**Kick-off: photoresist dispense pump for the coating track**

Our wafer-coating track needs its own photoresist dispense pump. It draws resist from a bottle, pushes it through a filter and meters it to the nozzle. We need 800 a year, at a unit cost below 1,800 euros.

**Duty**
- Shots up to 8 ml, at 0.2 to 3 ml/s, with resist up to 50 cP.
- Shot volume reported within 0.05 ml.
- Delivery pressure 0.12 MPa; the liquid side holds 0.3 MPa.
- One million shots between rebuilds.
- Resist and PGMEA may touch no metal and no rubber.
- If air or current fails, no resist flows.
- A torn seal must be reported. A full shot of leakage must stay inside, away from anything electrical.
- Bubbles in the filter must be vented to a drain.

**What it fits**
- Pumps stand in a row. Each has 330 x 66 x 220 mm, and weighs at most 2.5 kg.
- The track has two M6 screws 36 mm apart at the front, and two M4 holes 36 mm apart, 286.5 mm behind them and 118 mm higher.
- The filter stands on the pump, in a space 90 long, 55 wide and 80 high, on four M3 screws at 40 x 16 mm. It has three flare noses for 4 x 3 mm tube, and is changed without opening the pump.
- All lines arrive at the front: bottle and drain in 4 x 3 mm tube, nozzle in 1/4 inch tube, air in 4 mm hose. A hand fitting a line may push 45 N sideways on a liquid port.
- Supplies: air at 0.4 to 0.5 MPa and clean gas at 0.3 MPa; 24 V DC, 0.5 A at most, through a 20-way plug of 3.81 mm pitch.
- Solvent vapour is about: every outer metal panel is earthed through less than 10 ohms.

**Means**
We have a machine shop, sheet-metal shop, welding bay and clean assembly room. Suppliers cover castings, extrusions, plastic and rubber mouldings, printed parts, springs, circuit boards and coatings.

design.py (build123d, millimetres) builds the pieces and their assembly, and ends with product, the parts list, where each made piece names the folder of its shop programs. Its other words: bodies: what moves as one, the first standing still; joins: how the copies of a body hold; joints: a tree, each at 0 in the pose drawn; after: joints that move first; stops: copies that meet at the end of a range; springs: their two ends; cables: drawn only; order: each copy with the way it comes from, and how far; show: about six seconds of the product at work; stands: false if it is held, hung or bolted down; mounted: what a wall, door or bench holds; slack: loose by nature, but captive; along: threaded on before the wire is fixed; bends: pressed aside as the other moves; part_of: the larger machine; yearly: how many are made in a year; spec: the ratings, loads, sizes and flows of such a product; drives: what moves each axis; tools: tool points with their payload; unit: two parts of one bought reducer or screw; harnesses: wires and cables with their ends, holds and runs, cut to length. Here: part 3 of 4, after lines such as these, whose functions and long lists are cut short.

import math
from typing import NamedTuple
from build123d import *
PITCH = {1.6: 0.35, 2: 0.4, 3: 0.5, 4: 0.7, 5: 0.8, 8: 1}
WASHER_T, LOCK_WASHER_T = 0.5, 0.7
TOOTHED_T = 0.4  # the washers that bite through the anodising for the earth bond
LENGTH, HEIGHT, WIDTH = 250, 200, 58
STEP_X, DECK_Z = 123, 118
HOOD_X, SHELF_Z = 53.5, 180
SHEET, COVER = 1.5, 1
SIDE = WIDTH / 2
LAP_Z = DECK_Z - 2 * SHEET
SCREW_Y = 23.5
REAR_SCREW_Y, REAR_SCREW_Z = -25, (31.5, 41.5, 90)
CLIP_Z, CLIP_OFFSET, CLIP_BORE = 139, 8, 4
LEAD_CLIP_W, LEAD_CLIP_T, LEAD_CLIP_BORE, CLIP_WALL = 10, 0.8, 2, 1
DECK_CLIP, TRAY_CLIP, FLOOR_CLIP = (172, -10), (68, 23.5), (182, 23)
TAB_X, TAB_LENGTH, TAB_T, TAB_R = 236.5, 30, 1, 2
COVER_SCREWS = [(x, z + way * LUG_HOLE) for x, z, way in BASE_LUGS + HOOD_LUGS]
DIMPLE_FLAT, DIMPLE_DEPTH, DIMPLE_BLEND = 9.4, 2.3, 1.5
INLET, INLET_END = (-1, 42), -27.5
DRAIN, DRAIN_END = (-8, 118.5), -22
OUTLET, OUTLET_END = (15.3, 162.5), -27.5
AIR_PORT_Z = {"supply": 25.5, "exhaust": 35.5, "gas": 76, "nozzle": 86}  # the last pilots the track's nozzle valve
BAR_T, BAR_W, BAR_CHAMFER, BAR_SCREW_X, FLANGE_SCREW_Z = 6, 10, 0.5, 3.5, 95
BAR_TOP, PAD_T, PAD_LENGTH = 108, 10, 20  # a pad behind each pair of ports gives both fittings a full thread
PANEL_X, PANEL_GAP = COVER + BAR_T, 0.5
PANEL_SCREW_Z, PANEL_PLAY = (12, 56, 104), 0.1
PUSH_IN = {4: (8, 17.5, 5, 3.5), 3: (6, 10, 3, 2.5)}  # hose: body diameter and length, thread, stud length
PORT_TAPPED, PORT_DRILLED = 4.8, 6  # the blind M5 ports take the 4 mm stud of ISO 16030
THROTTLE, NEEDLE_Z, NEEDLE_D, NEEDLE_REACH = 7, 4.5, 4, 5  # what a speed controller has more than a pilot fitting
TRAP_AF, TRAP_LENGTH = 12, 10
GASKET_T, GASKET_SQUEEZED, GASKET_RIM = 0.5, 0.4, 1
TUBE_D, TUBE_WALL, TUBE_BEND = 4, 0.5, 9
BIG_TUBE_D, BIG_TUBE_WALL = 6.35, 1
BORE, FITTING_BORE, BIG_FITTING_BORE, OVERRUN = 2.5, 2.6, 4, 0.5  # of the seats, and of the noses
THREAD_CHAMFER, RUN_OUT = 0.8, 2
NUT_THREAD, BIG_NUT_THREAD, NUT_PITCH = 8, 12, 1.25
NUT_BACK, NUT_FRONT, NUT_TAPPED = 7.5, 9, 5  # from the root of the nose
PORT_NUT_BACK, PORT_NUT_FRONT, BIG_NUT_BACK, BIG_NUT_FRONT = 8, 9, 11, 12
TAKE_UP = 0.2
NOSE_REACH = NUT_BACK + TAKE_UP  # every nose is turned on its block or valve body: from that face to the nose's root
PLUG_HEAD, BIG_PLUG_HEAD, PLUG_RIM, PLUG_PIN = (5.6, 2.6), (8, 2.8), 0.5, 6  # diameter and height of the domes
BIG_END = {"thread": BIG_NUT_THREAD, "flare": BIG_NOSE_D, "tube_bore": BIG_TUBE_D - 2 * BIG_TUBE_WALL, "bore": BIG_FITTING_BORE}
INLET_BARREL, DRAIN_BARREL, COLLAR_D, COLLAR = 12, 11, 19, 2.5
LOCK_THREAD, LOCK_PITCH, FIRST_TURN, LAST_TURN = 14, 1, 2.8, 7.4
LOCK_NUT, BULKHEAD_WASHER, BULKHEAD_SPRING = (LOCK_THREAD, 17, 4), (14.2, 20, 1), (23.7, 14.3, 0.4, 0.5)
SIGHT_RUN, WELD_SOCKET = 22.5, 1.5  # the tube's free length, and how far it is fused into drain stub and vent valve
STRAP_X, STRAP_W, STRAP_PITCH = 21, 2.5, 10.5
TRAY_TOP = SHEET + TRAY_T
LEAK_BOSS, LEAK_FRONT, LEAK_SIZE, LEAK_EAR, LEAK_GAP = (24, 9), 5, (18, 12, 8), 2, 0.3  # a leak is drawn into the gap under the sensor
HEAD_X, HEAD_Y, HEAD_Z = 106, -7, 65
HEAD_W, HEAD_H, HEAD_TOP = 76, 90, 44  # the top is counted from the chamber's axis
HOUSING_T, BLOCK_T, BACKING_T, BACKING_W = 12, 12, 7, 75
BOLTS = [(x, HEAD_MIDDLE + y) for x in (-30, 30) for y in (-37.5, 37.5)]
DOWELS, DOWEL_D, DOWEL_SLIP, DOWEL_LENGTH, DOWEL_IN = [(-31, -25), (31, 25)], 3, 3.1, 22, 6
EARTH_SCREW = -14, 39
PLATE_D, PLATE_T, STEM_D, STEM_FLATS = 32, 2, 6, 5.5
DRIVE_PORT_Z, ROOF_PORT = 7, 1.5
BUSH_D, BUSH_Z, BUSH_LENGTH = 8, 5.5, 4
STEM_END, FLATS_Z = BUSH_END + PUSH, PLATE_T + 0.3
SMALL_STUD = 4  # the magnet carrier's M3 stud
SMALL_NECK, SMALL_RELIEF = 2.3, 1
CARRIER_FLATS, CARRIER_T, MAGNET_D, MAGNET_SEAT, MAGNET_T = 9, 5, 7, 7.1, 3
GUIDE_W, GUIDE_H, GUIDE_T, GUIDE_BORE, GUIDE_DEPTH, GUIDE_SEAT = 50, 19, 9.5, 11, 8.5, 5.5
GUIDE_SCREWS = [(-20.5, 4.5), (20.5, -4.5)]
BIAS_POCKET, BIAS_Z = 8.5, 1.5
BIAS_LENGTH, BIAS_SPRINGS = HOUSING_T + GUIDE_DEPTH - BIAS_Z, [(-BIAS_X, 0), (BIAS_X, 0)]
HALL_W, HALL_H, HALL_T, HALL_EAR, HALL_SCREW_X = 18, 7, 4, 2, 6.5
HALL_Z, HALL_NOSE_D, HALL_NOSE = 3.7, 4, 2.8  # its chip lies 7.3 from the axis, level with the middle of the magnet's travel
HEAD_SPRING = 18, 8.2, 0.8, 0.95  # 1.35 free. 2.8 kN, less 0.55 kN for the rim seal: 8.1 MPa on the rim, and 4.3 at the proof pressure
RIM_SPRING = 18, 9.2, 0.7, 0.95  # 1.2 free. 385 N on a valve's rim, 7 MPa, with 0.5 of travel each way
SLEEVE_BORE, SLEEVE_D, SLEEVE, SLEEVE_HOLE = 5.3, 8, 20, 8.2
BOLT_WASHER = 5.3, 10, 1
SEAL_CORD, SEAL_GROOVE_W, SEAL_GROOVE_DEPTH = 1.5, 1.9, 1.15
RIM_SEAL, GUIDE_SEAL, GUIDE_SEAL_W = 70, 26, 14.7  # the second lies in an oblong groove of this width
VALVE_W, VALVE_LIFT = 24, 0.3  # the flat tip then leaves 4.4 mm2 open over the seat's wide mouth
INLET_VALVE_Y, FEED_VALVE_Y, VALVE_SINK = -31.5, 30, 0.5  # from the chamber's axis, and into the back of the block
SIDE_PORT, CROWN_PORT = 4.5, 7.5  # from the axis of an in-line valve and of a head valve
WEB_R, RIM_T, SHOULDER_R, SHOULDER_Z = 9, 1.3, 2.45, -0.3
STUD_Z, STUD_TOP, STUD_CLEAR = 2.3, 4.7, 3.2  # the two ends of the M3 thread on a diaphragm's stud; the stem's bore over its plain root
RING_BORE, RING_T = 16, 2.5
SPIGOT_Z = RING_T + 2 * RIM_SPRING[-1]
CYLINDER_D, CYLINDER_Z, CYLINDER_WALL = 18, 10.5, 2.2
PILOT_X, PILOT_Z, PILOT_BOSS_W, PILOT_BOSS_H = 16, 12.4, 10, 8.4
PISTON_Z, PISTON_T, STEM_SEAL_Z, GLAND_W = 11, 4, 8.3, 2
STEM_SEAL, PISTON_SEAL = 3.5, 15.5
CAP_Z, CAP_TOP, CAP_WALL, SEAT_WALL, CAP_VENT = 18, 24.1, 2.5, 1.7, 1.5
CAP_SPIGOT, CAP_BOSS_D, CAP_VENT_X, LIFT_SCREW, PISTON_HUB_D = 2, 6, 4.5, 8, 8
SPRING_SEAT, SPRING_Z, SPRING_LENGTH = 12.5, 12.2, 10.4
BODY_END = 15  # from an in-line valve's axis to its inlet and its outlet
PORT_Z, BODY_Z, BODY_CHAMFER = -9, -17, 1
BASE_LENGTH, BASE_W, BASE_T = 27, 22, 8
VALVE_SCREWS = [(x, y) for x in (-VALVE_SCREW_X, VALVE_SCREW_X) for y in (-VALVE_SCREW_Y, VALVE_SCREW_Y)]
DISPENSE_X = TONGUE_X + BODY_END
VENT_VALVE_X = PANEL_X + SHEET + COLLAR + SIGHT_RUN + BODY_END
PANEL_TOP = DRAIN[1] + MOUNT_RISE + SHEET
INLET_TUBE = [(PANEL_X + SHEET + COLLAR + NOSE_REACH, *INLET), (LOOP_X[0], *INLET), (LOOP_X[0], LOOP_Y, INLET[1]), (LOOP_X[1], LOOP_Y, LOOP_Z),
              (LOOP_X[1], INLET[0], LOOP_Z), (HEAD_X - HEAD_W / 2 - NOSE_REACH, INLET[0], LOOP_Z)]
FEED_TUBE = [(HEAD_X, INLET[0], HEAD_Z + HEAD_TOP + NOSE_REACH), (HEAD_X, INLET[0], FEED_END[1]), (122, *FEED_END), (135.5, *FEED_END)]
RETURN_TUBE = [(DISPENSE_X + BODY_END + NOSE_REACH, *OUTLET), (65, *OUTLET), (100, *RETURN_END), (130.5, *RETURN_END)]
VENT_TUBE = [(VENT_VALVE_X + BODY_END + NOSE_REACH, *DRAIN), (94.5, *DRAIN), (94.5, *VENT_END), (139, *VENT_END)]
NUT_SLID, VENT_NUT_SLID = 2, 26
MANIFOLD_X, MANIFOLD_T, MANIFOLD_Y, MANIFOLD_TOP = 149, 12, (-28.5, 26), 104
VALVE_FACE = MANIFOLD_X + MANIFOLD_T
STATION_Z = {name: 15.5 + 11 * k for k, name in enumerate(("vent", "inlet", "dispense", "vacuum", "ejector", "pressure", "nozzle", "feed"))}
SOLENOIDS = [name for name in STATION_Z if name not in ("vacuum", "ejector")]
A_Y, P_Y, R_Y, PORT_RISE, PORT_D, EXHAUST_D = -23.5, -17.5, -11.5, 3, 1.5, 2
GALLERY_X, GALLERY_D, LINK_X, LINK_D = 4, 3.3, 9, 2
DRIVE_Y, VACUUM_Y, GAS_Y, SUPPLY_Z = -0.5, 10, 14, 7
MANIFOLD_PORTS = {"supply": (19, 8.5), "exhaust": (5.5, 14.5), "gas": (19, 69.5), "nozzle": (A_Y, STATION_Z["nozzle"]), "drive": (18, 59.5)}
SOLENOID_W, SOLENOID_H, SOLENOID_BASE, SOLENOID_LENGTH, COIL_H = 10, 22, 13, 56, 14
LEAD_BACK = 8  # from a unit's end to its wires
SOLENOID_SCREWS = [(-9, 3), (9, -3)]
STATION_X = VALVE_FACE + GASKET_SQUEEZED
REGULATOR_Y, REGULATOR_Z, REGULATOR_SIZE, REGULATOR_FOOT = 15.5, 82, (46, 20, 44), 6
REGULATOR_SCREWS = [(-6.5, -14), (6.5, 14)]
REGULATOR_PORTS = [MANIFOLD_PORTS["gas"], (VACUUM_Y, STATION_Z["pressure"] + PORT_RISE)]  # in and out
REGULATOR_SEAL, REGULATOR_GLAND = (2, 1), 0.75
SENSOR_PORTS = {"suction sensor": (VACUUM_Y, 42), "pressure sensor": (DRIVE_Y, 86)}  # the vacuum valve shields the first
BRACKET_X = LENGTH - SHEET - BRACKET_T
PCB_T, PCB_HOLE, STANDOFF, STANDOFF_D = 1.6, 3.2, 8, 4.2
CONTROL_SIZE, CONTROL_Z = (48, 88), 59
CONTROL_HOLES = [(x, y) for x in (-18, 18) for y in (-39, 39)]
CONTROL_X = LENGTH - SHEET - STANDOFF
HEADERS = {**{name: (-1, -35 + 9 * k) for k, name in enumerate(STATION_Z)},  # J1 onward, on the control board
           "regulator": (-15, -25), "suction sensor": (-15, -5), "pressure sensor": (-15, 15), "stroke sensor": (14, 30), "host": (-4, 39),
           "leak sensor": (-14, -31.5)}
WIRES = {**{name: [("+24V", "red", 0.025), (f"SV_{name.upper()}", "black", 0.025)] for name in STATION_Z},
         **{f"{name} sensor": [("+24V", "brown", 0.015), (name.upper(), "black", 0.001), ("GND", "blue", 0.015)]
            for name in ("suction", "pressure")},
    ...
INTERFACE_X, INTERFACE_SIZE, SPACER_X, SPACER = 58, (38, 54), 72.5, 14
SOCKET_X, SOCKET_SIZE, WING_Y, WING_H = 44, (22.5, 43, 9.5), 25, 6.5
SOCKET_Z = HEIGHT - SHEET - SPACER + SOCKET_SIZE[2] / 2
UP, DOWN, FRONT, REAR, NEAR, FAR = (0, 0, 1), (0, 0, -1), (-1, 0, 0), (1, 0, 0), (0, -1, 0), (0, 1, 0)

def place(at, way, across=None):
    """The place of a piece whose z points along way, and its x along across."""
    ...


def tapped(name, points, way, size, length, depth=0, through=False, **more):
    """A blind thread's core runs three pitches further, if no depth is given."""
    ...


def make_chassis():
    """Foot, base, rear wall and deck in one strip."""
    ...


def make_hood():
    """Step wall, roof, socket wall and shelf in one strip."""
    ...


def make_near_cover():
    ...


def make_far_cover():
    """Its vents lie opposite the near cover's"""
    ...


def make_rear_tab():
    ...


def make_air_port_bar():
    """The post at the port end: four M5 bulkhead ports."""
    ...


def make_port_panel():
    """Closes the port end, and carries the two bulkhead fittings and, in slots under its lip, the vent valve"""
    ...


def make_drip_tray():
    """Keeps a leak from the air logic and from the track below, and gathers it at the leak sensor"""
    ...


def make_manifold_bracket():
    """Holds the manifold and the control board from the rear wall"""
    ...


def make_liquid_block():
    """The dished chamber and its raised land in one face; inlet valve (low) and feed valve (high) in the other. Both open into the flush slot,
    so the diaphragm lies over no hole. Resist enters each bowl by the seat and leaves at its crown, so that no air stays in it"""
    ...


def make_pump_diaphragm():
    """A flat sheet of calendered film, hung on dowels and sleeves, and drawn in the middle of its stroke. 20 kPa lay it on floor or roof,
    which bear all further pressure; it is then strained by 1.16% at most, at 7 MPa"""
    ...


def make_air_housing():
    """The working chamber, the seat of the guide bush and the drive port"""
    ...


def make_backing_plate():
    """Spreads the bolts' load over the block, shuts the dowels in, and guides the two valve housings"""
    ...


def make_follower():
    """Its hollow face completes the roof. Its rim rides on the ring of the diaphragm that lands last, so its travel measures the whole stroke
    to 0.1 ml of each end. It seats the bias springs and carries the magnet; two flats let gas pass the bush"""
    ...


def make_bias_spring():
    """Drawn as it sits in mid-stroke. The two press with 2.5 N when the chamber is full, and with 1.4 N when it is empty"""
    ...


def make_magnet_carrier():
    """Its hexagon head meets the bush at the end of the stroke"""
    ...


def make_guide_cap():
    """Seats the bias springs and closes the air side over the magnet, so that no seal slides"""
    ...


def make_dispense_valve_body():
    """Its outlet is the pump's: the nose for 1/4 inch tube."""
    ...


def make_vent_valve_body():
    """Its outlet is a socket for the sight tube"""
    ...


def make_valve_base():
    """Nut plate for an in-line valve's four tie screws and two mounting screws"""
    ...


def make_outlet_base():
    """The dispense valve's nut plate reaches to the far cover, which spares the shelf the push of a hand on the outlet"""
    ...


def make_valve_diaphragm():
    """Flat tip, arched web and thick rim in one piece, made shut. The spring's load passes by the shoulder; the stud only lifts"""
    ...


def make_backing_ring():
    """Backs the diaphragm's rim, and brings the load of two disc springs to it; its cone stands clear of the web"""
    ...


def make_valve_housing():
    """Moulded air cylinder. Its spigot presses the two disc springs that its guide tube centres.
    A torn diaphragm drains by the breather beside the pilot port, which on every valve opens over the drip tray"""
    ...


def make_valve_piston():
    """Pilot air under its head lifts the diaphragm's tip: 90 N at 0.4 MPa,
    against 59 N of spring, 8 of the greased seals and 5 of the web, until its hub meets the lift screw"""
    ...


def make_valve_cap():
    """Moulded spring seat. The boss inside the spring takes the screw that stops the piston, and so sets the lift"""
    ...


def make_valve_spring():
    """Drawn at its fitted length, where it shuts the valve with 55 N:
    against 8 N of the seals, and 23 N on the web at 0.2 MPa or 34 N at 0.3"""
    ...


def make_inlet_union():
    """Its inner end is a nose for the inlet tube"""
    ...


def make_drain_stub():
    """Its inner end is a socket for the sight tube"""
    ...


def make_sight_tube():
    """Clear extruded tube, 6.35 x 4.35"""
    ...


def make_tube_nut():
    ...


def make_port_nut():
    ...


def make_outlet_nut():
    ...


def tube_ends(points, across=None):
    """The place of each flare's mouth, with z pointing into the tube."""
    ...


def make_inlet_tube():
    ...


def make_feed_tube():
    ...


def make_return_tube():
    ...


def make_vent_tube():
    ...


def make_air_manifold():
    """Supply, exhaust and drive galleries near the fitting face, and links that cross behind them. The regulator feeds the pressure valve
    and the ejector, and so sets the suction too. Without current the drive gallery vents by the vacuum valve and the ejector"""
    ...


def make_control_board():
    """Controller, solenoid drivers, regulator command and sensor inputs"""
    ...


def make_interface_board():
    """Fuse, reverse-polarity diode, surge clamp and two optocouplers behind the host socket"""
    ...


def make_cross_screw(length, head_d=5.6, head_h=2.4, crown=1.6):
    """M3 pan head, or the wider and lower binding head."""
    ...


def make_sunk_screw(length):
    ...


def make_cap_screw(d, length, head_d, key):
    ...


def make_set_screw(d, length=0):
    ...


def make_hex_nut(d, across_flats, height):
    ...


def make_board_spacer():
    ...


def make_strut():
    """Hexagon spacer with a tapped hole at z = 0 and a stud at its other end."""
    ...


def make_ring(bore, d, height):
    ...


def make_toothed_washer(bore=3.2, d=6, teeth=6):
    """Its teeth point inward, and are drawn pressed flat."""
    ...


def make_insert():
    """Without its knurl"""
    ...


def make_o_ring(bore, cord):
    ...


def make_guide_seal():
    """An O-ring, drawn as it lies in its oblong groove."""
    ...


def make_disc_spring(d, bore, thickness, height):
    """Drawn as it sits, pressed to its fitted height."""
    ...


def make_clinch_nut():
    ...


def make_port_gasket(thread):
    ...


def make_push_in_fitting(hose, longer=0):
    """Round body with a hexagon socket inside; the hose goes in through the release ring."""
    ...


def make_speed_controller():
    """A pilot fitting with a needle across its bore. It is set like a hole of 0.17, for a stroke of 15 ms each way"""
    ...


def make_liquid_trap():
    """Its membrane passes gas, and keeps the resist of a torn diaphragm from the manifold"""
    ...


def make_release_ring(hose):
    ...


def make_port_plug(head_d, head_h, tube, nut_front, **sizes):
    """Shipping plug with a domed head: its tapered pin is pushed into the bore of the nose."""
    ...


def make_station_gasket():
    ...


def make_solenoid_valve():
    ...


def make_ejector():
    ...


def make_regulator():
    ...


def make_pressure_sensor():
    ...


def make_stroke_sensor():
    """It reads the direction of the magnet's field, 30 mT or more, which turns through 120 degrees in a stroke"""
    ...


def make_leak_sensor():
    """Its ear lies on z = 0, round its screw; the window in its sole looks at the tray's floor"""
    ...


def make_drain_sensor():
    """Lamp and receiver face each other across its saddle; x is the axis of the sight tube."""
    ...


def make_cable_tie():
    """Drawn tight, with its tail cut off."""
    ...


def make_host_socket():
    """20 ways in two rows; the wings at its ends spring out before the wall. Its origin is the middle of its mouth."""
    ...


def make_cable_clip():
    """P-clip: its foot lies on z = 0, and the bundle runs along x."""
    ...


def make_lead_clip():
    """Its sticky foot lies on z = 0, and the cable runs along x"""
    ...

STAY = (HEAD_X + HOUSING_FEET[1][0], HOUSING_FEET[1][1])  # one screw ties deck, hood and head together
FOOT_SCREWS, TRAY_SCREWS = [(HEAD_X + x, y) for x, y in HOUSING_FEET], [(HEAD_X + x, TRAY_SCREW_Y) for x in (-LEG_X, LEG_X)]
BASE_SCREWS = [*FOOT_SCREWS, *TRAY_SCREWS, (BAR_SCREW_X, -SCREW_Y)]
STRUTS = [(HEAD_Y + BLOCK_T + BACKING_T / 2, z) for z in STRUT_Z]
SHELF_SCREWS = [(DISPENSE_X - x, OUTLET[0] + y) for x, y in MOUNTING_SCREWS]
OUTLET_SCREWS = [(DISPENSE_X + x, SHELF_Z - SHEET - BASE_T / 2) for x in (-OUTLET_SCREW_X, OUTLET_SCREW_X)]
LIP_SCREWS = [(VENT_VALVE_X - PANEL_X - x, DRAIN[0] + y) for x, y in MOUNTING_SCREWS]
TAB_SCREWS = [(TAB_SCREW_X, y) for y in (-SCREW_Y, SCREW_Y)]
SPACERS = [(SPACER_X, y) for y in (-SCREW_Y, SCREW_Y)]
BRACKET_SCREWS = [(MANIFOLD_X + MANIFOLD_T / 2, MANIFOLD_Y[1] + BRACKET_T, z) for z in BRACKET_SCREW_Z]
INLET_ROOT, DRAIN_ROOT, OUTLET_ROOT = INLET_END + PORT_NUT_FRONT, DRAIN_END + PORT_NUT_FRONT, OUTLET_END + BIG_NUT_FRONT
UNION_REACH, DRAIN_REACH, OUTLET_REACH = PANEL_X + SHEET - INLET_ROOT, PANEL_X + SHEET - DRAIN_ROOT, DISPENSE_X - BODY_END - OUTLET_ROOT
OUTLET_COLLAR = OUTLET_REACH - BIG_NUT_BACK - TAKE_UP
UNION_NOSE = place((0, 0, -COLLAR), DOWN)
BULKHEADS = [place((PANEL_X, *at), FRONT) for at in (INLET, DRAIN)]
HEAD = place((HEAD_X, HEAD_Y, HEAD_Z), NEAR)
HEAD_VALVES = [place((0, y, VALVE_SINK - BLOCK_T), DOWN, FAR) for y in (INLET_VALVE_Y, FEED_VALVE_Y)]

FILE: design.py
# Of each nose: its place, and the depth of its passage, which ends just past the axis of the port that it meets
BLOCK_NOSES = [(place((-HEAD_W / 2, INLET_VALVE_Y, -BLOCK_T / 2), FRONT), HEAD_W / 2 + OVERRUN),
               (place((0, HEAD_TOP, -BLOCK_T / 2), FAR), HEAD_TOP - FEED_VALVE_Y - CROWN_PORT + OVERRUN)]
BODY_INLET = place((-BODY_END, 0, PORT_Z), FRONT), BODY_END - SIDE_PORT + OVERRUN
BODY_OUTLET = place((BODY_END, 0, PORT_Z), REAR), BODY_END + OVERRUN
DRIVE_PORT = (-HEAD_W / 2, 0, DRIVE_PORT_Z)
TRAP = HEAD * place(DRIVE_PORT, FRONT, FAR)
FOLLOWER_THREAD = tapped("carrier's stud", [(0, 0, STEM_END)], DOWN, 3, SMALL_STUD + 1)
GUIDE = HEAD * Pos(0, 0, HOUSING_T)
HALL = GUIDE * place((0, GUIDE_H / 2, HALL_Z), FAR)
CONTROL = place((CONTROL_X, 0, CONTROL_Z), FRONT, NEAR)
SENSORS = [place((VALVE_FACE, *at), REAR) for at in SENSOR_PORTS.values()]
CLIP = place((STEP_X - SHEET, SCREW_Y, CLIP_Z), FRONT)

LEAD_CLIPS = {"deck": place((*DECK_CLIP, DECK_Z - SHEET), DOWN), "tray": Pos(*TRAY_CLIP, TRAY_TOP), "floor": Pos(*FLOOR_CLIP, SHEET)}
DRAIN_SENSOR, LEAK_SENSOR = Pos(PANEL_X + SHEET + COLLAR + SIGHT_RUN / 2, *DRAIN), Pos(*LEAK_BOSS, TRAY_TOP)

VALVES = {"inlet": HEAD * HEAD_VALVES[0], "feed": HEAD * HEAD_VALVES[1],
          "dispense": place((DISPENSE_X, OUTLET[0], OUTLET[1] + PORT_Z), DOWN, FRONT),
          "vent": place((VENT_VALVE_X, DRAIN[0], DRAIN[1] + PORT_Z), DOWN, FRONT)}
PISTON_THREAD = tapped("diaphragm's stud", [(0, 0, SHOULDER_Z)], UP, 3, 5.8, 6.6)
LIFT_THREAD = tapped("lift screw", [(0, 0, CAP_TOP)], DOWN, 3, CAP_TOP - CAP_Z + CAP_SPIGOT, through=True)
BODY_CAVITY = Rot(0, 0, 180)
IN_LINE = [VALVES["dispense"], VALVES["vent"]]
ACTUATORS = [at * Rot(0, 0, turn) for at, turn in zip(VALVES.values(), (-90, -90, 180, 0))]  # turned to where each pilot hose comes from
CAP_SEATS = [at * Pos(x, y, CAP_Z + CAP_WALL) for at in ACTUATORS for x, y in VALVE_SCREWS]

# The seats of the screws and nuts that hold covers, port panel and bracket; the first of each row has a toothed washer
COVER_SEATS = [[place((x, side * (SIDE + COVER - DIMPLE_DEPTH), z), (0, side, 0)) for x, z in COVER_SCREWS] for side in (-1, 1)]
PANEL_SEATS = [place((PANEL_X + SHEET, -SCREW_Y, z), REAR) for z in PANEL_SCREW_Z]
BRACKET_SEATS = [place((BRACKET_X, REAR_SCREW_Y, z), FRONT) for z in REAR_SCREW_Z]
EARTH_SEAT = HEAD * Pos(*EARTH_SCREW, HOUSING_T)

TUBE_NUTS = [*tube_ends(INLET_TUBE),
             tube_ends(FEED_TUBE)[0], tube_ends(FEED_TUBE, FAR)[1] * Pos(0, 0, NUT_SLID),
             tube_ends(RETURN_TUBE)[0], tube_ends(RETURN_TUBE)[1] * Pos(0, 0, NUT_SLID),
             tube_ends(VENT_TUBE)[0], tube_ends(VENT_TUBE)[1] * Pos(0, 0, VENT_NUT_SLID)]

# Push-in fittings, by what they serve
FITTINGS_4 = {**{f"{name} port": place((COVER, -SCREW_Y, z), FRONT) for name, z in AIR_PORT_Z.items()},
              **{f"{name} bar": place((COVER + PAD_T, -SCREW_Y, z), REAR) for name, z in AIR_PORT_Z.items()},
              **{f"{name} manifold": place((MANIFOLD_X, *at), FRONT) for name, at in MANIFOLD_PORTS.items()},
              "drive head": TRAP * Pos(0, 0, TRAP_LENGTH)}
FITTINGS_3 = {f"{name} valve": at * place((PILOT_X, 0, PILOT_Z), REAR) for name, at in zip(VALVES, ACTUATORS)}
THROTTLES = {f"{name} manifold": place((MANIFOLD_X, A_Y, STATION_Z[name]), FRONT) for name in VALVES}

# The manifold's plugged drillings: mouth, way and depth
GALLERIES = [((GALLERY_X, P_Y, MANIFOLD_TOP), DOWN, MANIFOLD_TOP - SUPPLY_Z + 2),
             ((GALLERY_X, R_Y, MANIFOLD_TOP), DOWN, MANIFOLD_TOP - STATION_Z["vent"] + PORT_RISE + 1),
             ((GALLERY_X, DRIVE_Y, MANIFOLD_TOP), DOWN, MANIFOLD_TOP - STATION_Z["vacuum"] + 2),
             ((GALLERY_X, MANIFOLD_Y[0], SUPPLY_Z), FAR, MANIFOLD_PORTS["supply"][0] - MANIFOLD_Y[0]),
             ((GALLERY_X, MANIFOLD_Y[1], MANIFOLD_PORTS["exhaust"][1]), NEAR, MANIFOLD_Y[1] - R_Y),
             ((GALLERY_X, MANIFOLD_Y[1], MANIFOLD_PORTS["drive"][1]), NEAR, MANIFOLD_Y[1] - DRIVE_Y)]
LINKS = [((LINK_X, MANIFOLD_Y[0], STATION_Z["ejector"]), FAR, VACUUM_Y - MANIFOLD_Y[0] + 1),
         ((LINK_X, VACUUM_Y, SHEET), UP, STATION_Z["ejector"] - SHEET + 0.3),
         ((LINK_X, GAS_Y, MANIFOLD_TOP), DOWN, MANIFOLD_TOP - STATION_Z["ejector"] - PORT_RISE + 0.3),
         *(((LINK_X, MANIFOLD_Y[0], STATION_Z[name]), FAR, DRIVE_Y - MANIFOLD_Y[0] + 1.5) for name in ("vacuum", "pressure")),
         *(((LINK_X, MANIFOLD_Y[1], STATION_Z[name] + PORT_RISE), NEAR, MANIFOLD_Y[1] - P_Y + 1)
           for name in ("vacuum", "ejector", "pressure")),
         *(((0, DRIVE_Y, STATION_Z[name]), REAR, LINK_X) for name in ("vacuum", "pressure"))]


def over_toothed(seats):
    return [seats[0] * Pos(0, 0, TOOTHED_T), *seats[1:]]


if __name__ == "__main__":
    cover_screw, pan_6 = make_cross_screw(6, 6.3, 1.9, 1), make_cross_screw(6)
    sunk_6, sunk_8, pan_20, pan_45 = make_sunk_screw(6), make_sunk_screw(8), make_cross_screw(20), make_cross_screw(45)
    head_bolt, cap_screw = make_cap_screw(5, 30, 8.5, 4), make_cap_screw(3, 10, 5.5, 2.5)
    sensor_screw, solenoid_screw = make_cap_screw(2, 5, 3.8, 1.5), make_cap_screw(1.6, 16, 3, 1.5)
    gallery_plug, link_plug, lift_screw = make_set_screw(4), make_set_screw(3), make_set_screw(3, LIFT_SCREW)
    washer, nut, clinch_nut = make_ring(3.2, 7, WASHER_T), make_hex_nut(3, 5.5, 2.4), make_clinch_nut()
    lock_washer = make_ring(3.1, 5.9, LOCK_WASHER_T)  # pressed flat, and without its slit
    disc_spring, rim_spring, dowel = make_disc_spring(*HEAD_SPRING), make_disc_spring(*RIM_SPRING), make_ring(0, DOWEL_D, DOWEL_LENGTH)
    standoff, spacer, strut, lead_clip = make_ring(3, STANDOFF_D, STANDOFF), make_board_spacer(), make_strut(), make_lead_clip()
    sleeve, bolt_washer, bulkhead_spring = make_ring(SLEEVE_BORE, SLEEVE_D, SLEEVE), make_ring(*BOLT_WASHER), make_disc_spring(*BULKHEAD_SPRING)
    sunk_12, toothed_washer = make_sunk_screw(12), make_toothed_washer()
    bias_spring, valve_base, backing_ring = make_bias_spring(), make_valve_base(), make_backing_ring()
    valve_diaphragm, valve_housing = make_valve_diaphragm(), make_valve_housing()
    valve_piston, valve_cap, valve_spring, pilot_insert = make_valve_piston(), make_valve_cap(), make_valve_spring(), make_insert()
    stem_seal, piston_seal = make_o_ring(STEM_SEAL, SEAL_CORD), make_o_ring(PISTON_SEAL, SEAL_CORD)
    tube_nut, port_nut, lock_nut = make_tube_nut(), make_port_nut(), make_hex_nut(*LOCK_NUT)
    port_plug, bulkhead_washer = make_port_plug(*PLUG_HEAD, TUBE_D, PORT_NUT_FRONT), make_ring(*BULKHEAD_WASHER)
    fitting_4, ring_4, fitting_3, ring_3 = make_push_in_fitting(4), make_release_ring(4), make_push_in_fitting(3), make_release_ring(3)
    solenoid, pressure_sensor, speed_controller = make_solenoid_valve(), make_pressure_sensor(), make_speed_controller()
    gasket, regulator_seal = make_station_gasket(), make_o_ring(*REGULATOR_SEAL)
    port_gasket, pilot_gasket, cable_tie = make_port_gasket(5), make_port_gasket(3), make_cable_tie()
    manifold = Pos(MANIFOLD_X, 0, 0)
    bolt_seats = [HEAD * place((x, y, -SLEEVE), DOWN) for x, y in BOLTS]

    assembly = Compound(children=[
        Location() * make_chassis(),  # Chassis-1
        Location() * make_hood(),  # Hood-1
        place((0, -SIDE, 0), NEAR) * make_near_cover(),  # Near cover-1
        place((0, SIDE, 0), NEAR) * make_far_cover(),  # Far cover-1
        *[at * cover_screw for seats in COVER_SEATS for at in over_toothed(seats)],  # Cover screw
        *[seats[0] * toothed_washer for seats in (*COVER_SEATS, PANEL_SEATS, BRACKET_SEATS, [EARTH_SEAT])],  # Toothed washer
        Pos(TAB_X, 0, DECK_Z) * make_rear_tab(),  # Rear tab-1
        *[Pos(x, y, DECK_Z + TAB_T) * lock_washer for x, y in TAB_SCREWS],  # Spring washer
        *[Pos(x, y, DECK_Z + TAB_T + LOCK_WASHER_T) * pan_6 for x, y in TAB_SCREWS],  # Tab screw
        *[place((x, y, DECK_Z - SHEET), DOWN) * clinch_nut for x, y in TAB_SCREWS],  # Tab nut
        Pos(COVER, -SCREW_Y, 0) * make_air_port_bar(),  # Air port bar-1
        Pos(PANEL_X, 0, 0) * make_port_panel(),  # Port panel-1
        *[at * pan_6 for at in over_toothed(PANEL_SEATS)],  # Panel screw
        *[place((PANEL_X + SHEET, *at), REAR) * strut for at in STRUTS],  # Strut
        *[place((PANEL_X, *at), FRONT) * pan_6 for at in STRUTS],  # Strut screw
        Pos(0, 0, SHEET) * make_drip_tray(),  # Drip tray-1
        LEAK_SENSOR * make_leak_sensor(),  # Leak sensor-1
        LEAK_SENSOR * Pos(0, 0, LEAK_EAR) * pan_6,  # Leak sensor screw-1
        place((0, -SCREW_Y, FLANGE_SCREW_Z), FRONT) * washer,  # Washer-1
        place((-WASHER_T, -SCREW_Y, FLANGE_SCREW_Z), FRONT) * lock_washer,  # Spring washer-3
        place((-WASHER_T - LOCK_WASHER_T, -SCREW_Y, FLANGE_SCREW_Z), FRONT) * pan_6,  # Flange screw-1
        *[place((x, y, 0), DOWN) * sunk_12 for x, y in FOOT_SCREWS],  # Foot screw
        *[place((x, y, 0), DOWN) * sunk_6 for x, y in TRAY_SCREWS],  # Tray screw
        place((*BASE_SCREWS[-1], 0), DOWN) * sunk_8,  # Base screw-1
        *[place((LENGTH, REAR_SCREW_Y, z), REAR) * sunk_8 for z in REAR_SCREW_Z],  # Rear screw
        *[at * nut for at in over_toothed(BRACKET_SEATS)],  # Rear nut
        Pos(*STAY, HEAD_Z + HEAD_TOP) * make_ring(3.2, 6, LAP_Z - HEAD_Z - HEAD_TOP),  # Deck spacer-1
        Pos(*STAY, DECK_Z) * make_sunk_screw(16),  # Deck screw-1

        HEAD * make_liquid_block(),  # Liquid block-1
        HEAD * make_pump_diaphragm(),  # Pump diaphragm-1
        HEAD * make_air_housing(),  # Air housing-1
        HEAD * Pos(0, 0, -BLOCK_T - BACKING_T) * make_backing_plate(),  # Backing plate-1
        HEAD * Pos(0, 0, SEAL_GROOVE_DEPTH / 2) * make_o_ring(RIM_SEAL, SEAL_CORD),  # Rim seal-1
        *[HEAD * Pos(x, y, DOWEL_IN - DOWEL_LENGTH) * dowel for x, y in DOWELS],  # Dowel
        *[at * Pos(0, 0, -SLEEVE) * sleeve for at in bolt_seats],  # Stop sleeve
        *[at * Pos(0, 0, -HEAD_SPRING[-1]) * Rot(turn, 0, 0) * disc_spring for turn in (180, 0) for at in bolt_seats],  # Disc spring
        *[at * bolt_washer for at in bolt_seats],  # Bolt washer
        *[at * Pos(0, 0, BOLT_WASHER[-1]) * head_bolt for at in bolt_seats],  # Head bolt
        EARTH_SEAT * Pos(0, 0, TOOTHED_T) * pan_6,  # Earth screw-1
        HEAD * make_follower(),  # Follower-1
        *[HEAD * Pos(x, y, BIAS_Z) * bias_spring for x, y in BIAS_SPRINGS],  # Bias spring
        HEAD * Pos(0, 0, BUSH_Z) * make_ring(STEM_D, BUSH_D, BUSH_LENGTH),  # Guide bush-1
        HEAD * Pos(0, 0, STEM_END) * make_magnet_carrier(),  # Magnet carrier-1
        HEAD * Pos(0, 0, STEM_END + CARRIER_T - MAGNET_T) * make_ring(0, MAGNET_D, MAGNET_T),  # Magnet-1
        GUIDE * make_guide_cap(),  # Guide cap-1
        GUIDE * Pos(0, 0, SEAL_GROOVE_DEPTH / 2) * make_guide_seal(),  # Guide seal-1
        *[GUIDE * Pos(x, y, GUIDE_SEAT) * cap_screw for x, y in GUIDE_SCREWS],  # Guide screw
        HALL * make_stroke_sensor(),  # Stroke sensor-1
        *[HALL * Pos(x, 0, HALL_EAR) * sensor_screw for x in (-HALL_SCREW_X, HALL_SCREW_X)],  # Sensor screw
        TRAP * make_liquid_trap(),  # Liquid trap-1

        VALVES["dispense"] * make_dispense_valve_body(),  # Dispense valve body-1
        VALVES["vent"] * make_vent_valve_body(),  # Vent valve body-1
        IN_LINE[0] * Pos(0, 0, BODY_Z - BASE_T) * make_outlet_base(),  # Outlet base-1
        IN_LINE[1] * Pos(0, 0, BODY_Z - BASE_T) * valve_base,  # Valve base-1
        *[at * valve_diaphragm for at in ACTUATORS],  # Valve diaphragm
        *[at * backing_ring for at in ACTUATORS],  # Backing ring
        *[at * valve_housing for at in ACTUATORS],  # Valve housing
        *[FITTINGS_3[f"{name} valve"] * pilot_insert for name in VALVES],  # Pilot insert
        *[at * valve_piston for at in ACTUATORS],  # Valve piston
        *[at * Pos(0, 0, STEM_SEAL_Z) * stem_seal for at in ACTUATORS],  # Stem seal
        *[at * Pos(0, 0, PISTON_Z + PISTON_T / 2) * piston_seal for at in ACTUATORS],  # Piston seal
        *[at * Pos(0, 0, SPRING_Z) * valve_spring for at in ACTUATORS],  # Valve spring
        *[at * valve_cap for at in ACTUATORS],  # Valve cap
        *[at * Pos(0, 0, PISTON_Z + PISTON_T + VALVE_LIFT + LIFT_SCREW) * lift_screw for at in ACTUATORS],  # Lift screw
        *[at * washer for at in CAP_SEATS],  # Cap washer
        *[at * place((0, 0, z), way) * rim_spring for at in ACTUATORS for z, way in ((SPIGOT_Z, DOWN), (RING_T, UP))],  # Rim disc spring
        *[at * Pos(0, 0, WASHER_T) * pan_20 for at in CAP_SEATS[:8]],  # Valve screw
        *[at * Pos(0, 0, WASHER_T) * pan_45 for at in CAP_SEATS[8:]],  # Tie screw
        *[Pos(x, y, SHELF_Z) * sunk_6 for x, y in SHELF_SCREWS],  # Mounting screw
        *[place((x, SIDE + COVER, z), FAR) * sunk_6 for x, z in OUTLET_SCREWS],  # Outlet screw
        *[Pos(PANEL_X + x, y, PANEL_TOP) * pan_6 for x, y in LIP_SCREWS],  # Lip screw

        place((PANEL_X + SHEET, *INLET), FRONT) * make_inlet_union(),  # Inlet union-1
        place((PANEL_X + SHEET, *DRAIN), FRONT) * make_drain_stub(),  # Drain stub-1
        *[at * bulkhead_spring for at in BULKHEADS],  # Bulkhead disc spring
        *[at * Pos(0, 0, BULKHEAD_SPRING[-1]) * bulkhead_washer for at in BULKHEADS],  # Bulkhead washer
        *[at * Pos(0, 0, BULKHEAD_SPRING[-1] + BULKHEAD_WASHER[-1]) * lock_nut for at in BULKHEADS],  # Lock nut
        DRAIN_SENSOR * place((-SIGHT_RUN / 2 - WELD_SOCKET, 0, 0), REAR) * make_sight_tube(),  # Sight tube-1
        DRAIN_SENSOR * make_drain_sensor(),  # Drain sensor-1
        *[Pos(STRAP_X + side * STRAP_PITCH / 2, *DRAIN) * cable_tie for side in (-1, 1)],  # Cable tie
        place((INLET_ROOT, *INLET), FRONT) * port_nut,  # Port nut-1
        place((DRAIN_ROOT, *DRAIN), FRONT, FAR) * port_nut,  # Port nut-2
        place((OUTLET_ROOT, *OUTLET), FRONT) * make_outlet_nut(),  # Outlet nut-1
        place((INLET_END, *INLET), FRONT) * port_plug,  # Port plug-1
        place((DRAIN_END, *DRAIN), FRONT) * port_plug,  # Port plug-2
        place((OUTLET_END, *OUTLET), FRONT) * make_port_plug(*BIG_PLUG_HEAD, BIG_TUBE_D, BIG_NUT_FRONT, **BIG_END),  # Outlet plug-1
        Pos(INLET_TUBE[0]) * make_inlet_tube(),  # Inlet tube-1
        Pos(FEED_TUBE[0]) * make_feed_tube(),  # Feed tube-1
        Pos(RETURN_TUBE[0]) * make_return_tube(),  # Return tube-1
        Pos(VENT_TUBE[0]) * make_vent_tube(),  # Vent tube-1
        *[at * tube_nut for at in TUBE_NUTS],  # Tube nut

        manifold * make_air_manifold(),  # Air manifold-1
        *[manifold * place(mouth, way) * Rot(180, 0, 0) * gallery_plug for mouth, way, depth in GALLERIES],  # Gallery plug
        *[manifold * place(mouth, way) * Rot(180, 0, 0) * link_plug for mouth, way, depth in LINKS],  # Link plug
        *[Pos(STATION_X - (GASKET_T + GASKET_SQUEEZED) / 2, P_Y, z) * gasket for z in STATION_Z.values()],  # Station gasket
        *[Pos(STATION_X, P_Y, STATION_Z[name]) * solenoid for name in SOLENOIDS],  # Solenoid valve
        Pos(STATION_X, P_Y, STATION_Z["vacuum"]) * solenoid,  # Vacuum valve-1
        Pos(STATION_X, P_Y, STATION_Z["ejector"]) * make_ejector(),  # Ejector-1
        *[place((STATION_X + SOLENOID_BASE, P_Y + y, station + z), REAR) * solenoid_screw for station in STATION_Z.values() for y, z in SOLENOID_SCREWS],  # Solenoid screw
        *[place((VALVE_FACE + REGULATOR_GLAND / 2, *at), REAR) * regulator_seal for at in REGULATOR_PORTS],  # Regulator seal
        Pos(VALVE_FACE, REGULATOR_Y, REGULATOR_Z) * make_regulator(),  # Regulator-1
        *[place((VALVE_FACE + REGULATOR_FOOT, REGULATOR_Y + y, REGULATOR_Z + z), REAR) * cap_screw for y, z in REGULATOR_SCREWS],  # Regulator screw
        SENSORS[0] * pressure_sensor,  # Suction sensor-1
        SENSORS[1] * pressure_sensor,  # Pressure sensor-1
        *[at * fitting_4 for at in FITTINGS_4.values()],  # Air fitting
        *[at * ring_4 for at in FITTINGS_4.values()],  # Air fitting ring
        *[at * fitting_3 for at in FITTINGS_3.values()],  # Pilot fitting
        *[at * ring_3 for at in FITTINGS_3.values()],  # Pilot fitting ring
        *[at * speed_controller for at in THROTTLES.values()],  # Speed controller
        *[at * Pos(0, 0, THROTTLE) * ring_3 for at in THROTTLES.values()],  # Speed controller ring
        *[at * port_gasket for at in (*FITTINGS_4.values(), *SENSORS, TRAP)],  # Port gasket
        *[at * pilot_gasket for at in (*FITTINGS_3.values(), *THROTTLES.values())],  # Pilot gasket
        Location() * make_manifold_bracket(),  # Manifold bracket-1
        *[place(at, FAR) * sunk_8 for at in BRACKET_SCREWS],  # Bracket screw

        CONTROL * make_control_board(),  # Control board-1
        *[CONTROL * Pos(x, y, -STANDOFF) * standoff for x, y in CONTROL_HOLES],  # Standoff
        *[CONTROL * Pos(x, y, PCB_T) * pan_6 for x, y in CONTROL_HOLES],  # Board screw
        Pos(INTERFACE_X, 0, HEIGHT - SHEET - SPACER - PCB_T) * make_interface_board(),  # Interface board-1
        Pos(SOCKET_X, 0, SOCKET_Z) * make_host_socket(),  # Host socket-1
        *[Pos(x, y, HEIGHT - SHEET - SPACER) * spacer for x, y in SPACERS],  # Board spacer
        *[Pos(x, y, HEIGHT) * sunk_6 for x, y in SPACERS],  # Roof screw
        *[place((x, y, HEIGHT - SHEET - SPACER - PCB_T), DOWN) * pan_6 for x, y in SPACERS],  # Board screw
        CLIP * make_cable_clip(),  # Cable clip-1
        place((STEP_X, SCREW_Y, CLIP_Z), REAR) * make_cross_screw(8),  # Clip screw-1
        CLIP * Pos(0, 0, 2) * nut,  # Clip nut-1
        *[at * lead_clip for at in LEAD_CLIPS.values()],  # Lead clip
    ])


# ---------------------------------------------------------------- Product


def copies(name, first, last=None):
    """Name-1 to Name-first, or Name-first to Name-last."""
    return [f"{name}-{k}" for k in (range(first, last + 1) if last else range(1, first + 1))]


def thread(male, d, pitch, start, end):
    start, end = (at if isinstance(at, tuple) else (0, 0, at) for at in (start, end))
    return {"male": male, "d": d, "pitch": pitch, "from": list(start), "to": list(end)}


def nose_thread(at=Location(), reach=NOSE_REACH, end=RUN_OUT, d=NUT_THREAD):
    return thread(True, d, NUT_PITCH, tuple(spot(at, reach)), tuple(spot(at, end)))

def nut_threads(back, d=NUT_THREAD):
    return [thread(False, d, NUT_PITCH, RUN_OUT - back, NUT_TAPPED)]


def bulkhead_threads(reach):
    return [nose_thread(reach=reach, end=reach - PORT_NUT_BACK - TAKE_UP + RUN_OUT), thread(True, LOCK_THREAD, LOCK_PITCH, LAST_TURN, FIRST_TURN)]


def made(name, material, finish, **more):
    return {name: {"folder": name.lower().replace(" ", "_"), "material": material, "finish": finish, **more}}


def bought(what, finish="stainless steel", **more):
    return {"bought": what, "finish": finish, **more}


def o_ring(bore, cord=SEAL_CORD, **more):
    return bought(f"ORING {bore}x{cord}", "black rubber", material="rubber FKM", **more)


def sunk_screw(length):
    return bought(f"countersunk screw M3x{length}, cross recess, JIS B 1111", material="stainless steel 304",
                  threads=[thread(True, 3, 0.5, -1.5, -length)])


def push_in(hose, kind="push-in fitting"):
    size, stud = PUSH_IN[hose][2:]
    name = f"{kind} M{size} for {hose} mm hose"
    return (bought(name, "nickel", material="brass C360", threads=[thread(True, size, PITCH[size], 0, -stud)]),
            bought(name, "#e9e6d2 plastic", material="acetal (POM)"))


def put(names, way=None, travel=30, **more):
    return {"put": [names] if isinstance(names, str) else names, **({"from": list(way), "travel": travel} if way else {}), **more}


def spot(at, z=0):
    return [round(v, 2) for v in (at * Pos(0, 0, z)).position]


def outward(at):
    return [round(v, 3) + 0.0 for v in at.z_axis.direction]


def fitting(name):
    """The kind, number, mouth and hose size of a push-in fitting, and its gasket."""
    for kind, places, size, longer, gasket, before in (("Air fitting", FITTINGS_4, 4, 0, "Port gasket", 0),
                                                       ("Pilot fitting", FITTINGS_3, 3, 0, "Pilot gasket", 0),
                                                       ("Speed controller", THROTTLES, 3, THROTTLE, "Pilot gasket", len(FITTINGS_3))):
        if name in places:
            k = list(places).index(name) + 1
            return kind, k, places[name] * Pos(0, 0, PUSH_IN[size][1] + longer), size, f"{gasket}-{before + k}"


def screw_in(*names):
    return [put(what, outward(at), 10) for kind, k, at, size, gasket in map(fitting, names)
            for what in (gasket, [f"{kind}-{k}", f"{kind} ring-{k}"])]


def valve_steps(name):
    """The actuator is built aside, with PFPE grease on its seals. Its screws go down crosswise until the lobes seat, then to 0.25 N m.
    Last, the lift screw is run in until it touches the shut piston, and backed off by 0.6 of a turn."""
    k, out = list(VALVES).index(name) + 1, outward(VALVES[name])
    back, last = [-v for v in out], 4 * k
    inside = [f"Rim disc spring-{2 * k - 1}", f"Rim disc spring-{2 * k}", f"Backing ring-{k}", f"Valve diaphragm-{k}"]
    stack = [("Cap washer", last), ("Valve screw", last) if k < 3 else ("Tie screw", last - 8)]
    return [{"group": f"{name} actuator", "steps": [
                put(f"Valve piston-{k}"), put(f"Stem seal-{k}", back, 10), put(f"Piston seal-{k}", out, 10),
                {"group": f"{name} cylinder",
                 "steps": [put(f"Valve housing-{k}"), put(f"Pilot insert-{k}", outward(FITTINGS_3[f"{name} valve"]), 10)]},
                put(f"@{name} cylinder", back),
                *(put(copy, back, 10) for copy in inside), *screw_in(f"{name} valve")]},
            put(f"@{name} actuator", out), put(f"Valve spring-{k}", out), put(f"Valve cap-{k}", out),
            *(put(copies(piece, end - 3, end), out, 50) for piece, end in stack), put(f"Lift screw-{k}", out)]


def hose(start, end, length, *way, after="Base screw-1"):
    """A polyurethane hose between two push-in fittings, led through the given points; the two under the head go into the manifold before it."""
    ends = {}
    for key, (kind, k, at, size, gasket) in zip("ab", map(fitting, (start, end))):
        ends[key] = {"on": f"{kind} ring-{k}", "by": "fitting", "at": spot(at), "out": outward(at)}
    ends["a"]["after"] = "Base screw-1"
    return {"name": f"{start.split()[0].capitalize()} hose", "after": after, "ends": ends, "runs": [["a", length, *map(list, way), "b"]],
            "cables": [{"kind": {4: "PU hose 4x2.5 black", 3: "PU hose 3x2 black"}[size], "d": size, "from": "a", "to": "b"}]}


def clips(*names):
    return {name: {"by": f"Lead clip-{k}", "at": spot(at, LEAD_CLIP_BORE / 2 + CLIP_WALL), "along": list(REAR)}
            for k, (name, at) in enumerate(LEAD_CLIPS.items(), 1) if name in names}


def header(name):
    return {"board": "Control board-1", "ref": f"J{list(HEADERS).index(name) + 1}", "keyed": "numbered sleeve"}


def wires(name):
    return [[net, f"unit.{pin}", f"board.{pin}", f"AWG26 {colour}", amps] for pin, (net, colour, amps) in enumerate(WIRES[name], 1)]


def cable(name, kind, d, nets=""):
    """A cable from a unit to its board, with a core for each net whose name begins so."""
    return {"kind": kind, "d": d, "from": "unit", "to": "board",
            "cores": [[net, str(pin), str(pin), colour, amps]
                      for pin, (net, colour, amps) in enumerate(WIRES[name], 1) if net.startswith(nets)]}


def unit_lead(name, copy, at, out, length):
    """The wires that a unit on the manifold comes with."""
    return {"name": f"{name.capitalize()} lead", "after": "Bracket screw-1", "runs": [["unit", length, "board"]], "wires": wires(name),
            "ends": {"unit": {"on": copy, "by": "lead", "at": list(at), "out": list(out)}, "board": header(name)}}


def coil_lead(name):
    copy = f"Solenoid valve-{SOLENOIDS.index(name) + 1}" if name in SOLENOIDS else {"vacuum": "Vacuum valve-1", "ejector": "Ejector-1"}[name]
    return unit_lead(name, copy, (STATION_X + SOLENOID_LENGTH - LEAD_BACK, P_Y + COIL_H / 2, STATION_Z[name]), FAR, 36)


def tube_group(name, nuts):
    """The nuts go on before the ends are flared. They lie slid back while the tube goes onto its nose, and are then run up"""
    return {"group": name.lower(),
            "steps": [put(f"{name}-1"), *(put(f"Tube nut-{k}", [-v for v in outward(TUBE_NUTS[k - 1])], 45) for k in nuts)]}


SHEET_AL, BAR_AL, CLEAR_ANODISED = "aluminium 5052-H32", "aluminium 6061-T6", "aluminium"
MILKY, WHITE, BLACK = "#dde0e8 plastic", "white plastic", "#2b2b2d plastic"
VALVE_JOINTS = {f"{name} valve": (k, at) for k, (name, at) in enumerate(VALVES.items(), 1)}
LOOSE_NUTS = {"feed nut": 4, "return nut": 6, "vent nut": 8}  # captive on their tubes until a filter is fitted
VALVE_BODIES = ["Liquid block-1", "Liquid block-1", "Dispense valve body-1", "Vent valve body-1"]
PILOT_AREA = math.pi / 4 * (CYLINDER_D**2 - STEM_D**2)

product = {
    "name": "Air-driven photoresist dispense pump",
    "yearly": 800,
    "part_of": "wafer coating track",
    "stands": False,
    "mounted": ["Chassis-1", "Rear tab-1"],
    "pieces": {
        **made("Chassis", SHEET_AL, CLEAR_ANODISED),
        **made("Hood", SHEET_AL, CLEAR_ANODISED),
        **made("Near cover", SHEET_AL, CLEAR_ANODISED),
        **made("Far cover", SHEET_AL, CLEAR_ANODISED),
        **made("Rear tab", "stainless steel 304", "stainless steel"),
        **made("Air port bar", BAR_AL, CLEAR_ANODISED),
        **made("Port panel", SHEET_AL, CLEAR_ANODISED),
        **made("Manifold bracket", SHEET_AL, CLEAR_ANODISED),
        **made("Drip tray", BAR_AL, CLEAR_ANODISED),
        **made("Liquid block", "PTFE", WHITE, threads=[nose_thread(at) for at, depth in BLOCK_NOSES]),
        # Both kinds of diaphragm are of modified PTFE, and flex only inside their clamped rims
        **made("Pump diaphragm", "PTFE", WHITE, flexible=True),
        **made("Air housing", BAR_AL, CLEAR_ANODISED),
        **made("Backing plate", "stainless steel 304", "stainless steel"),
        **made("Follower", "stainless steel 303", "stainless steel",
               threads=[thread(False, 3, PITCH[3], STEM_END, STEM_END - FOLLOWER_THREAD.length)]),
        **made("Bias spring", "stainless steel 304", "stainless steel"),  # spring-hard wire
        **made("Magnet carrier", "stainless steel 303", "stainless steel", threads=[thread(True, 3, PITCH[3], -SMALL_STUD, -SMALL_RELIEF)]),
        **made("Guide cap", BAR_AL, CLEAR_ANODISED),
        **made("Dispense valve body", "PFA", MILKY,
               threads=[nose_thread(BODY_INLET[0]), nose_thread(BODY_OUTLET[0], OUTLET_REACH, OUTLET_COLLAR + RUN_OUT, BIG_NUT_THREAD)]),
        **made("Vent valve body", "PFA", MILKY, threads=[nose_thread(BODY_INLET[0])]),
        **made("Valve base", BAR_AL, CLEAR_ANODISED),
        **made("Outlet base", BAR_AL, CLEAR_ANODISED),
        **made("Valve diaphragm", "PTFE", WHITE, flexible=True, threads=[thread(True, 3, PITCH[3], STUD_TOP, STUD_Z)]),
        **made("Backing ring", "stainless steel 303", "stainless steel"),
        **made("Valve housing", "PPS-GF40", BLACK),
        **made("Valve piston", "PPS-GF40", BLACK, threads=[thread(False, 3, PITCH[3], STUD_Z, SHOULDER_Z + PISTON_THREAD.length)]),
        **made("Valve cap", "PPS-GF40", BLACK),
        **made("Valve spring", "stainless steel 304", "stainless steel"),  # spring-hard wire
        **made("Drain stub", "PFA", MILKY, threads=bulkhead_threads(DRAIN_REACH)),
        **made("Inlet union", "PFA", MILKY, threads=[*bulkhead_threads(UNION_REACH), nose_thread(UNION_NOSE)]),
        **made("Sight tube", "PFA", "clear"),
        **made("Tube nut", "PFA", MILKY, threads=nut_threads(NUT_BACK)),
        **made("Port nut", "PFA", MILKY, threads=nut_threads(PORT_NUT_BACK)),
        **made("Outlet nut", "PFA", MILKY, threads=nut_threads(BIG_NUT_BACK, BIG_NUT_THREAD)),
        **made("Inlet tube", "PFA", "clear", set=True),
        **made("Feed tube", "PFA", "clear", set=True),
        **made("Return tube", "PFA", "clear", set=True),
        **made("Vent tube", "PFA", "clear", set=True),
        **made("Air manifold", BAR_AL, "#26262a anodised"),
        **made("Control board", "FR4", "green"),
        **made("Interface board", "FR4", "black"),
        "Solenoid valve": bought("solenoid valve 10 mm, 3/2 way, normally closed, gasket mount, 24 V 0.6 W", BLACK, grams=20),
        "Vacuum valve": bought("solenoid valve 10 mm, 2/2 way, normally open, -100 to 300 kPa either way, gasket mount, 24 V 0.6 W",
                               BLACK, grams=20),
        "Ejector": bought("vacuum ejector 10 mm with supply solenoid valve, nozzle 0.5, low-pressure type, -65 kPa at 0.2 MPa, 24 V 0.6 W",
                          "#58595c plastic", grams=24),
        "Regulator": bought("electro-pneumatic regulator 0 to 0.2 MPa, gasket mount, 24 V 2 W", BLACK, grams=85),
        "Suction sensor": bought("pressure sensor -100 to 100 kPa, proof 500 kPa, M5, 24 V 0.3 W", BLACK,
                                 grams=7, threads=[thread(True, 5, 0.8, 0, -3.3)]),
        "Pressure sensor": bought("pressure sensor 0 to 500 kPa, M5, 24 V 0.3 W", BLACK, grams=7, threads=[thread(True, 5, 0.8, 0, -3.3)]),
        "Stroke sensor": bought("Hall position sensor, field angle, 12 bit, programmable, potted, 5 V 0.05 W", BLACK, grams=2),
        "Leak sensor": bought("optical leak sensor, solvent-proof, NPN, 24 V 0.4 W", "#4c4d54 plastic", grams=4),
        "Liquid trap": bought("liquid trap M5 with oleophobic PTFE membrane", material="stainless steel 303",
                              threads=[thread(True, 5, PITCH[5], 0, -PUSH_IN[4][3]),
                                       thread(False, 5, PITCH[5], TRAP_LENGTH, TRAP_LENGTH - PORT_TAPPED)]),
        "Drain sensor": bought("optical liquid sensor for 1/4 inch tube, strap-on, NPN, 24 V 0.4 W", "#4c4d54 plastic", grams=9),
        "Cable tie": bought("cable tie 2.5x100", "#b9b8b2 plastic", material="PA6"),
        "Host socket": bought("board connector 20-way 3.81, right angle, with panel wings", BLACK, material="PBT-GF30 V0", grams=11),
        **dict(zip(("Air fitting", "Air fitting ring"), push_in(4))),
        **dict(zip(("Pilot fitting", "Pilot fitting ring"), push_in(3))),
        **dict(zip(("Speed controller", "Speed controller ring"), push_in(3, "swivel needle valve with push-in fitting"))),
        "Port plug": bought("blanking plug for 4 mm flare fitting", "#17152b plastic", material="LDPE"),
        "Outlet plug": bought("blanking plug for 1/4 inch flare fitting", "#17152b plastic", material="LDPE"),
        "Guide bush": bought("dry plain bush 6x8x4, PTFE lined", "bronze", material="phosphor bronze"),
        "Magnet": bought(f"MAGNET {MAGNET_D}x{MAGNET_T}", "nickel"),
        "Rim seal": o_ring(RIM_SEAL),
        "Guide seal": bought(f"O-ring seal {GUIDE_SEAL} x {SEAL_CORD}, laid oblong", "black rubber", material="rubber FKM"),
        "Piston seal": o_ring(PISTON_SEAL, grease="PFPE"),
        "Stem seal": o_ring(STEM_SEAL, grease="PFPE"),
        "Regulator seal": o_ring(*REGULATOR_SEAL),
        "Station gasket": bought("flat gasket 0.5 for 10 mm solenoid valve", "black rubber", material="rubber NBR"),
        "Port gasket": bought("flat gasket 5x7x0.5 for M5 port", "black rubber", material="rubber NBR"),
        "Pilot gasket": bought("flat gasket 3x5x0.5 for M3 port", "black rubber", material="rubber NBR"),
        "Pilot insert": bought("INSERT M3x4", "brass"),
        "Cable clip": bought("P-clip for 4 mm cable", WHITE, material="PA6"),
        "Lead clip": bought("self-adhesive cable clip for 2 mm cable", WHITE, material="PA6"),
        "Cover screw": bought("binding head screw M3x6, cross recess, JIS B 1111", material="stainless steel 304",
                              threads=[thread(True, 3, 0.5, 0, -6)]),
        **{name: bought("ISO7045 M3x6")
           for name in ("Tab screw", "Panel screw", "Board screw", "Flange screw", "Strut screw", "Lip screw", "Leak sensor screw", "Earth screw")},
        "Clip screw": bought("ISO7045 M3x8"),
        **{name: sunk_screw(6) for name in ("Roof screw", "Mounting screw", "Tray screw", "Outlet screw")},
        **{name: sunk_screw(8) for name in ("Base screw", "Rear screw", "Bracket screw")},
        "Foot screw": sunk_screw(12),
        "Deck screw": sunk_screw(16),
        "Valve screw": bought("ISO7045 M3x20"),
        "Tie screw": bought("pan head screw M3x45, cross recess, JIS B 1111", material="stainless steel 304",
                            threads=[thread(True, 3, 0.5, 0, -45)]),
        "Head bolt": bought("ISO4762 M5x30"),
        **{name: bought("ISO4762 M3x10") for name in ("Guide screw", "Regulator screw")},
        "Sensor screw": bought("ISO4762 M2x5"),
        "Solenoid screw": bought("ISO4762 M1.6x16"),
        "Gallery plug": bought("ISO4026 M4x4"),
        "Link plug": bought("ISO4026 M3x3"),
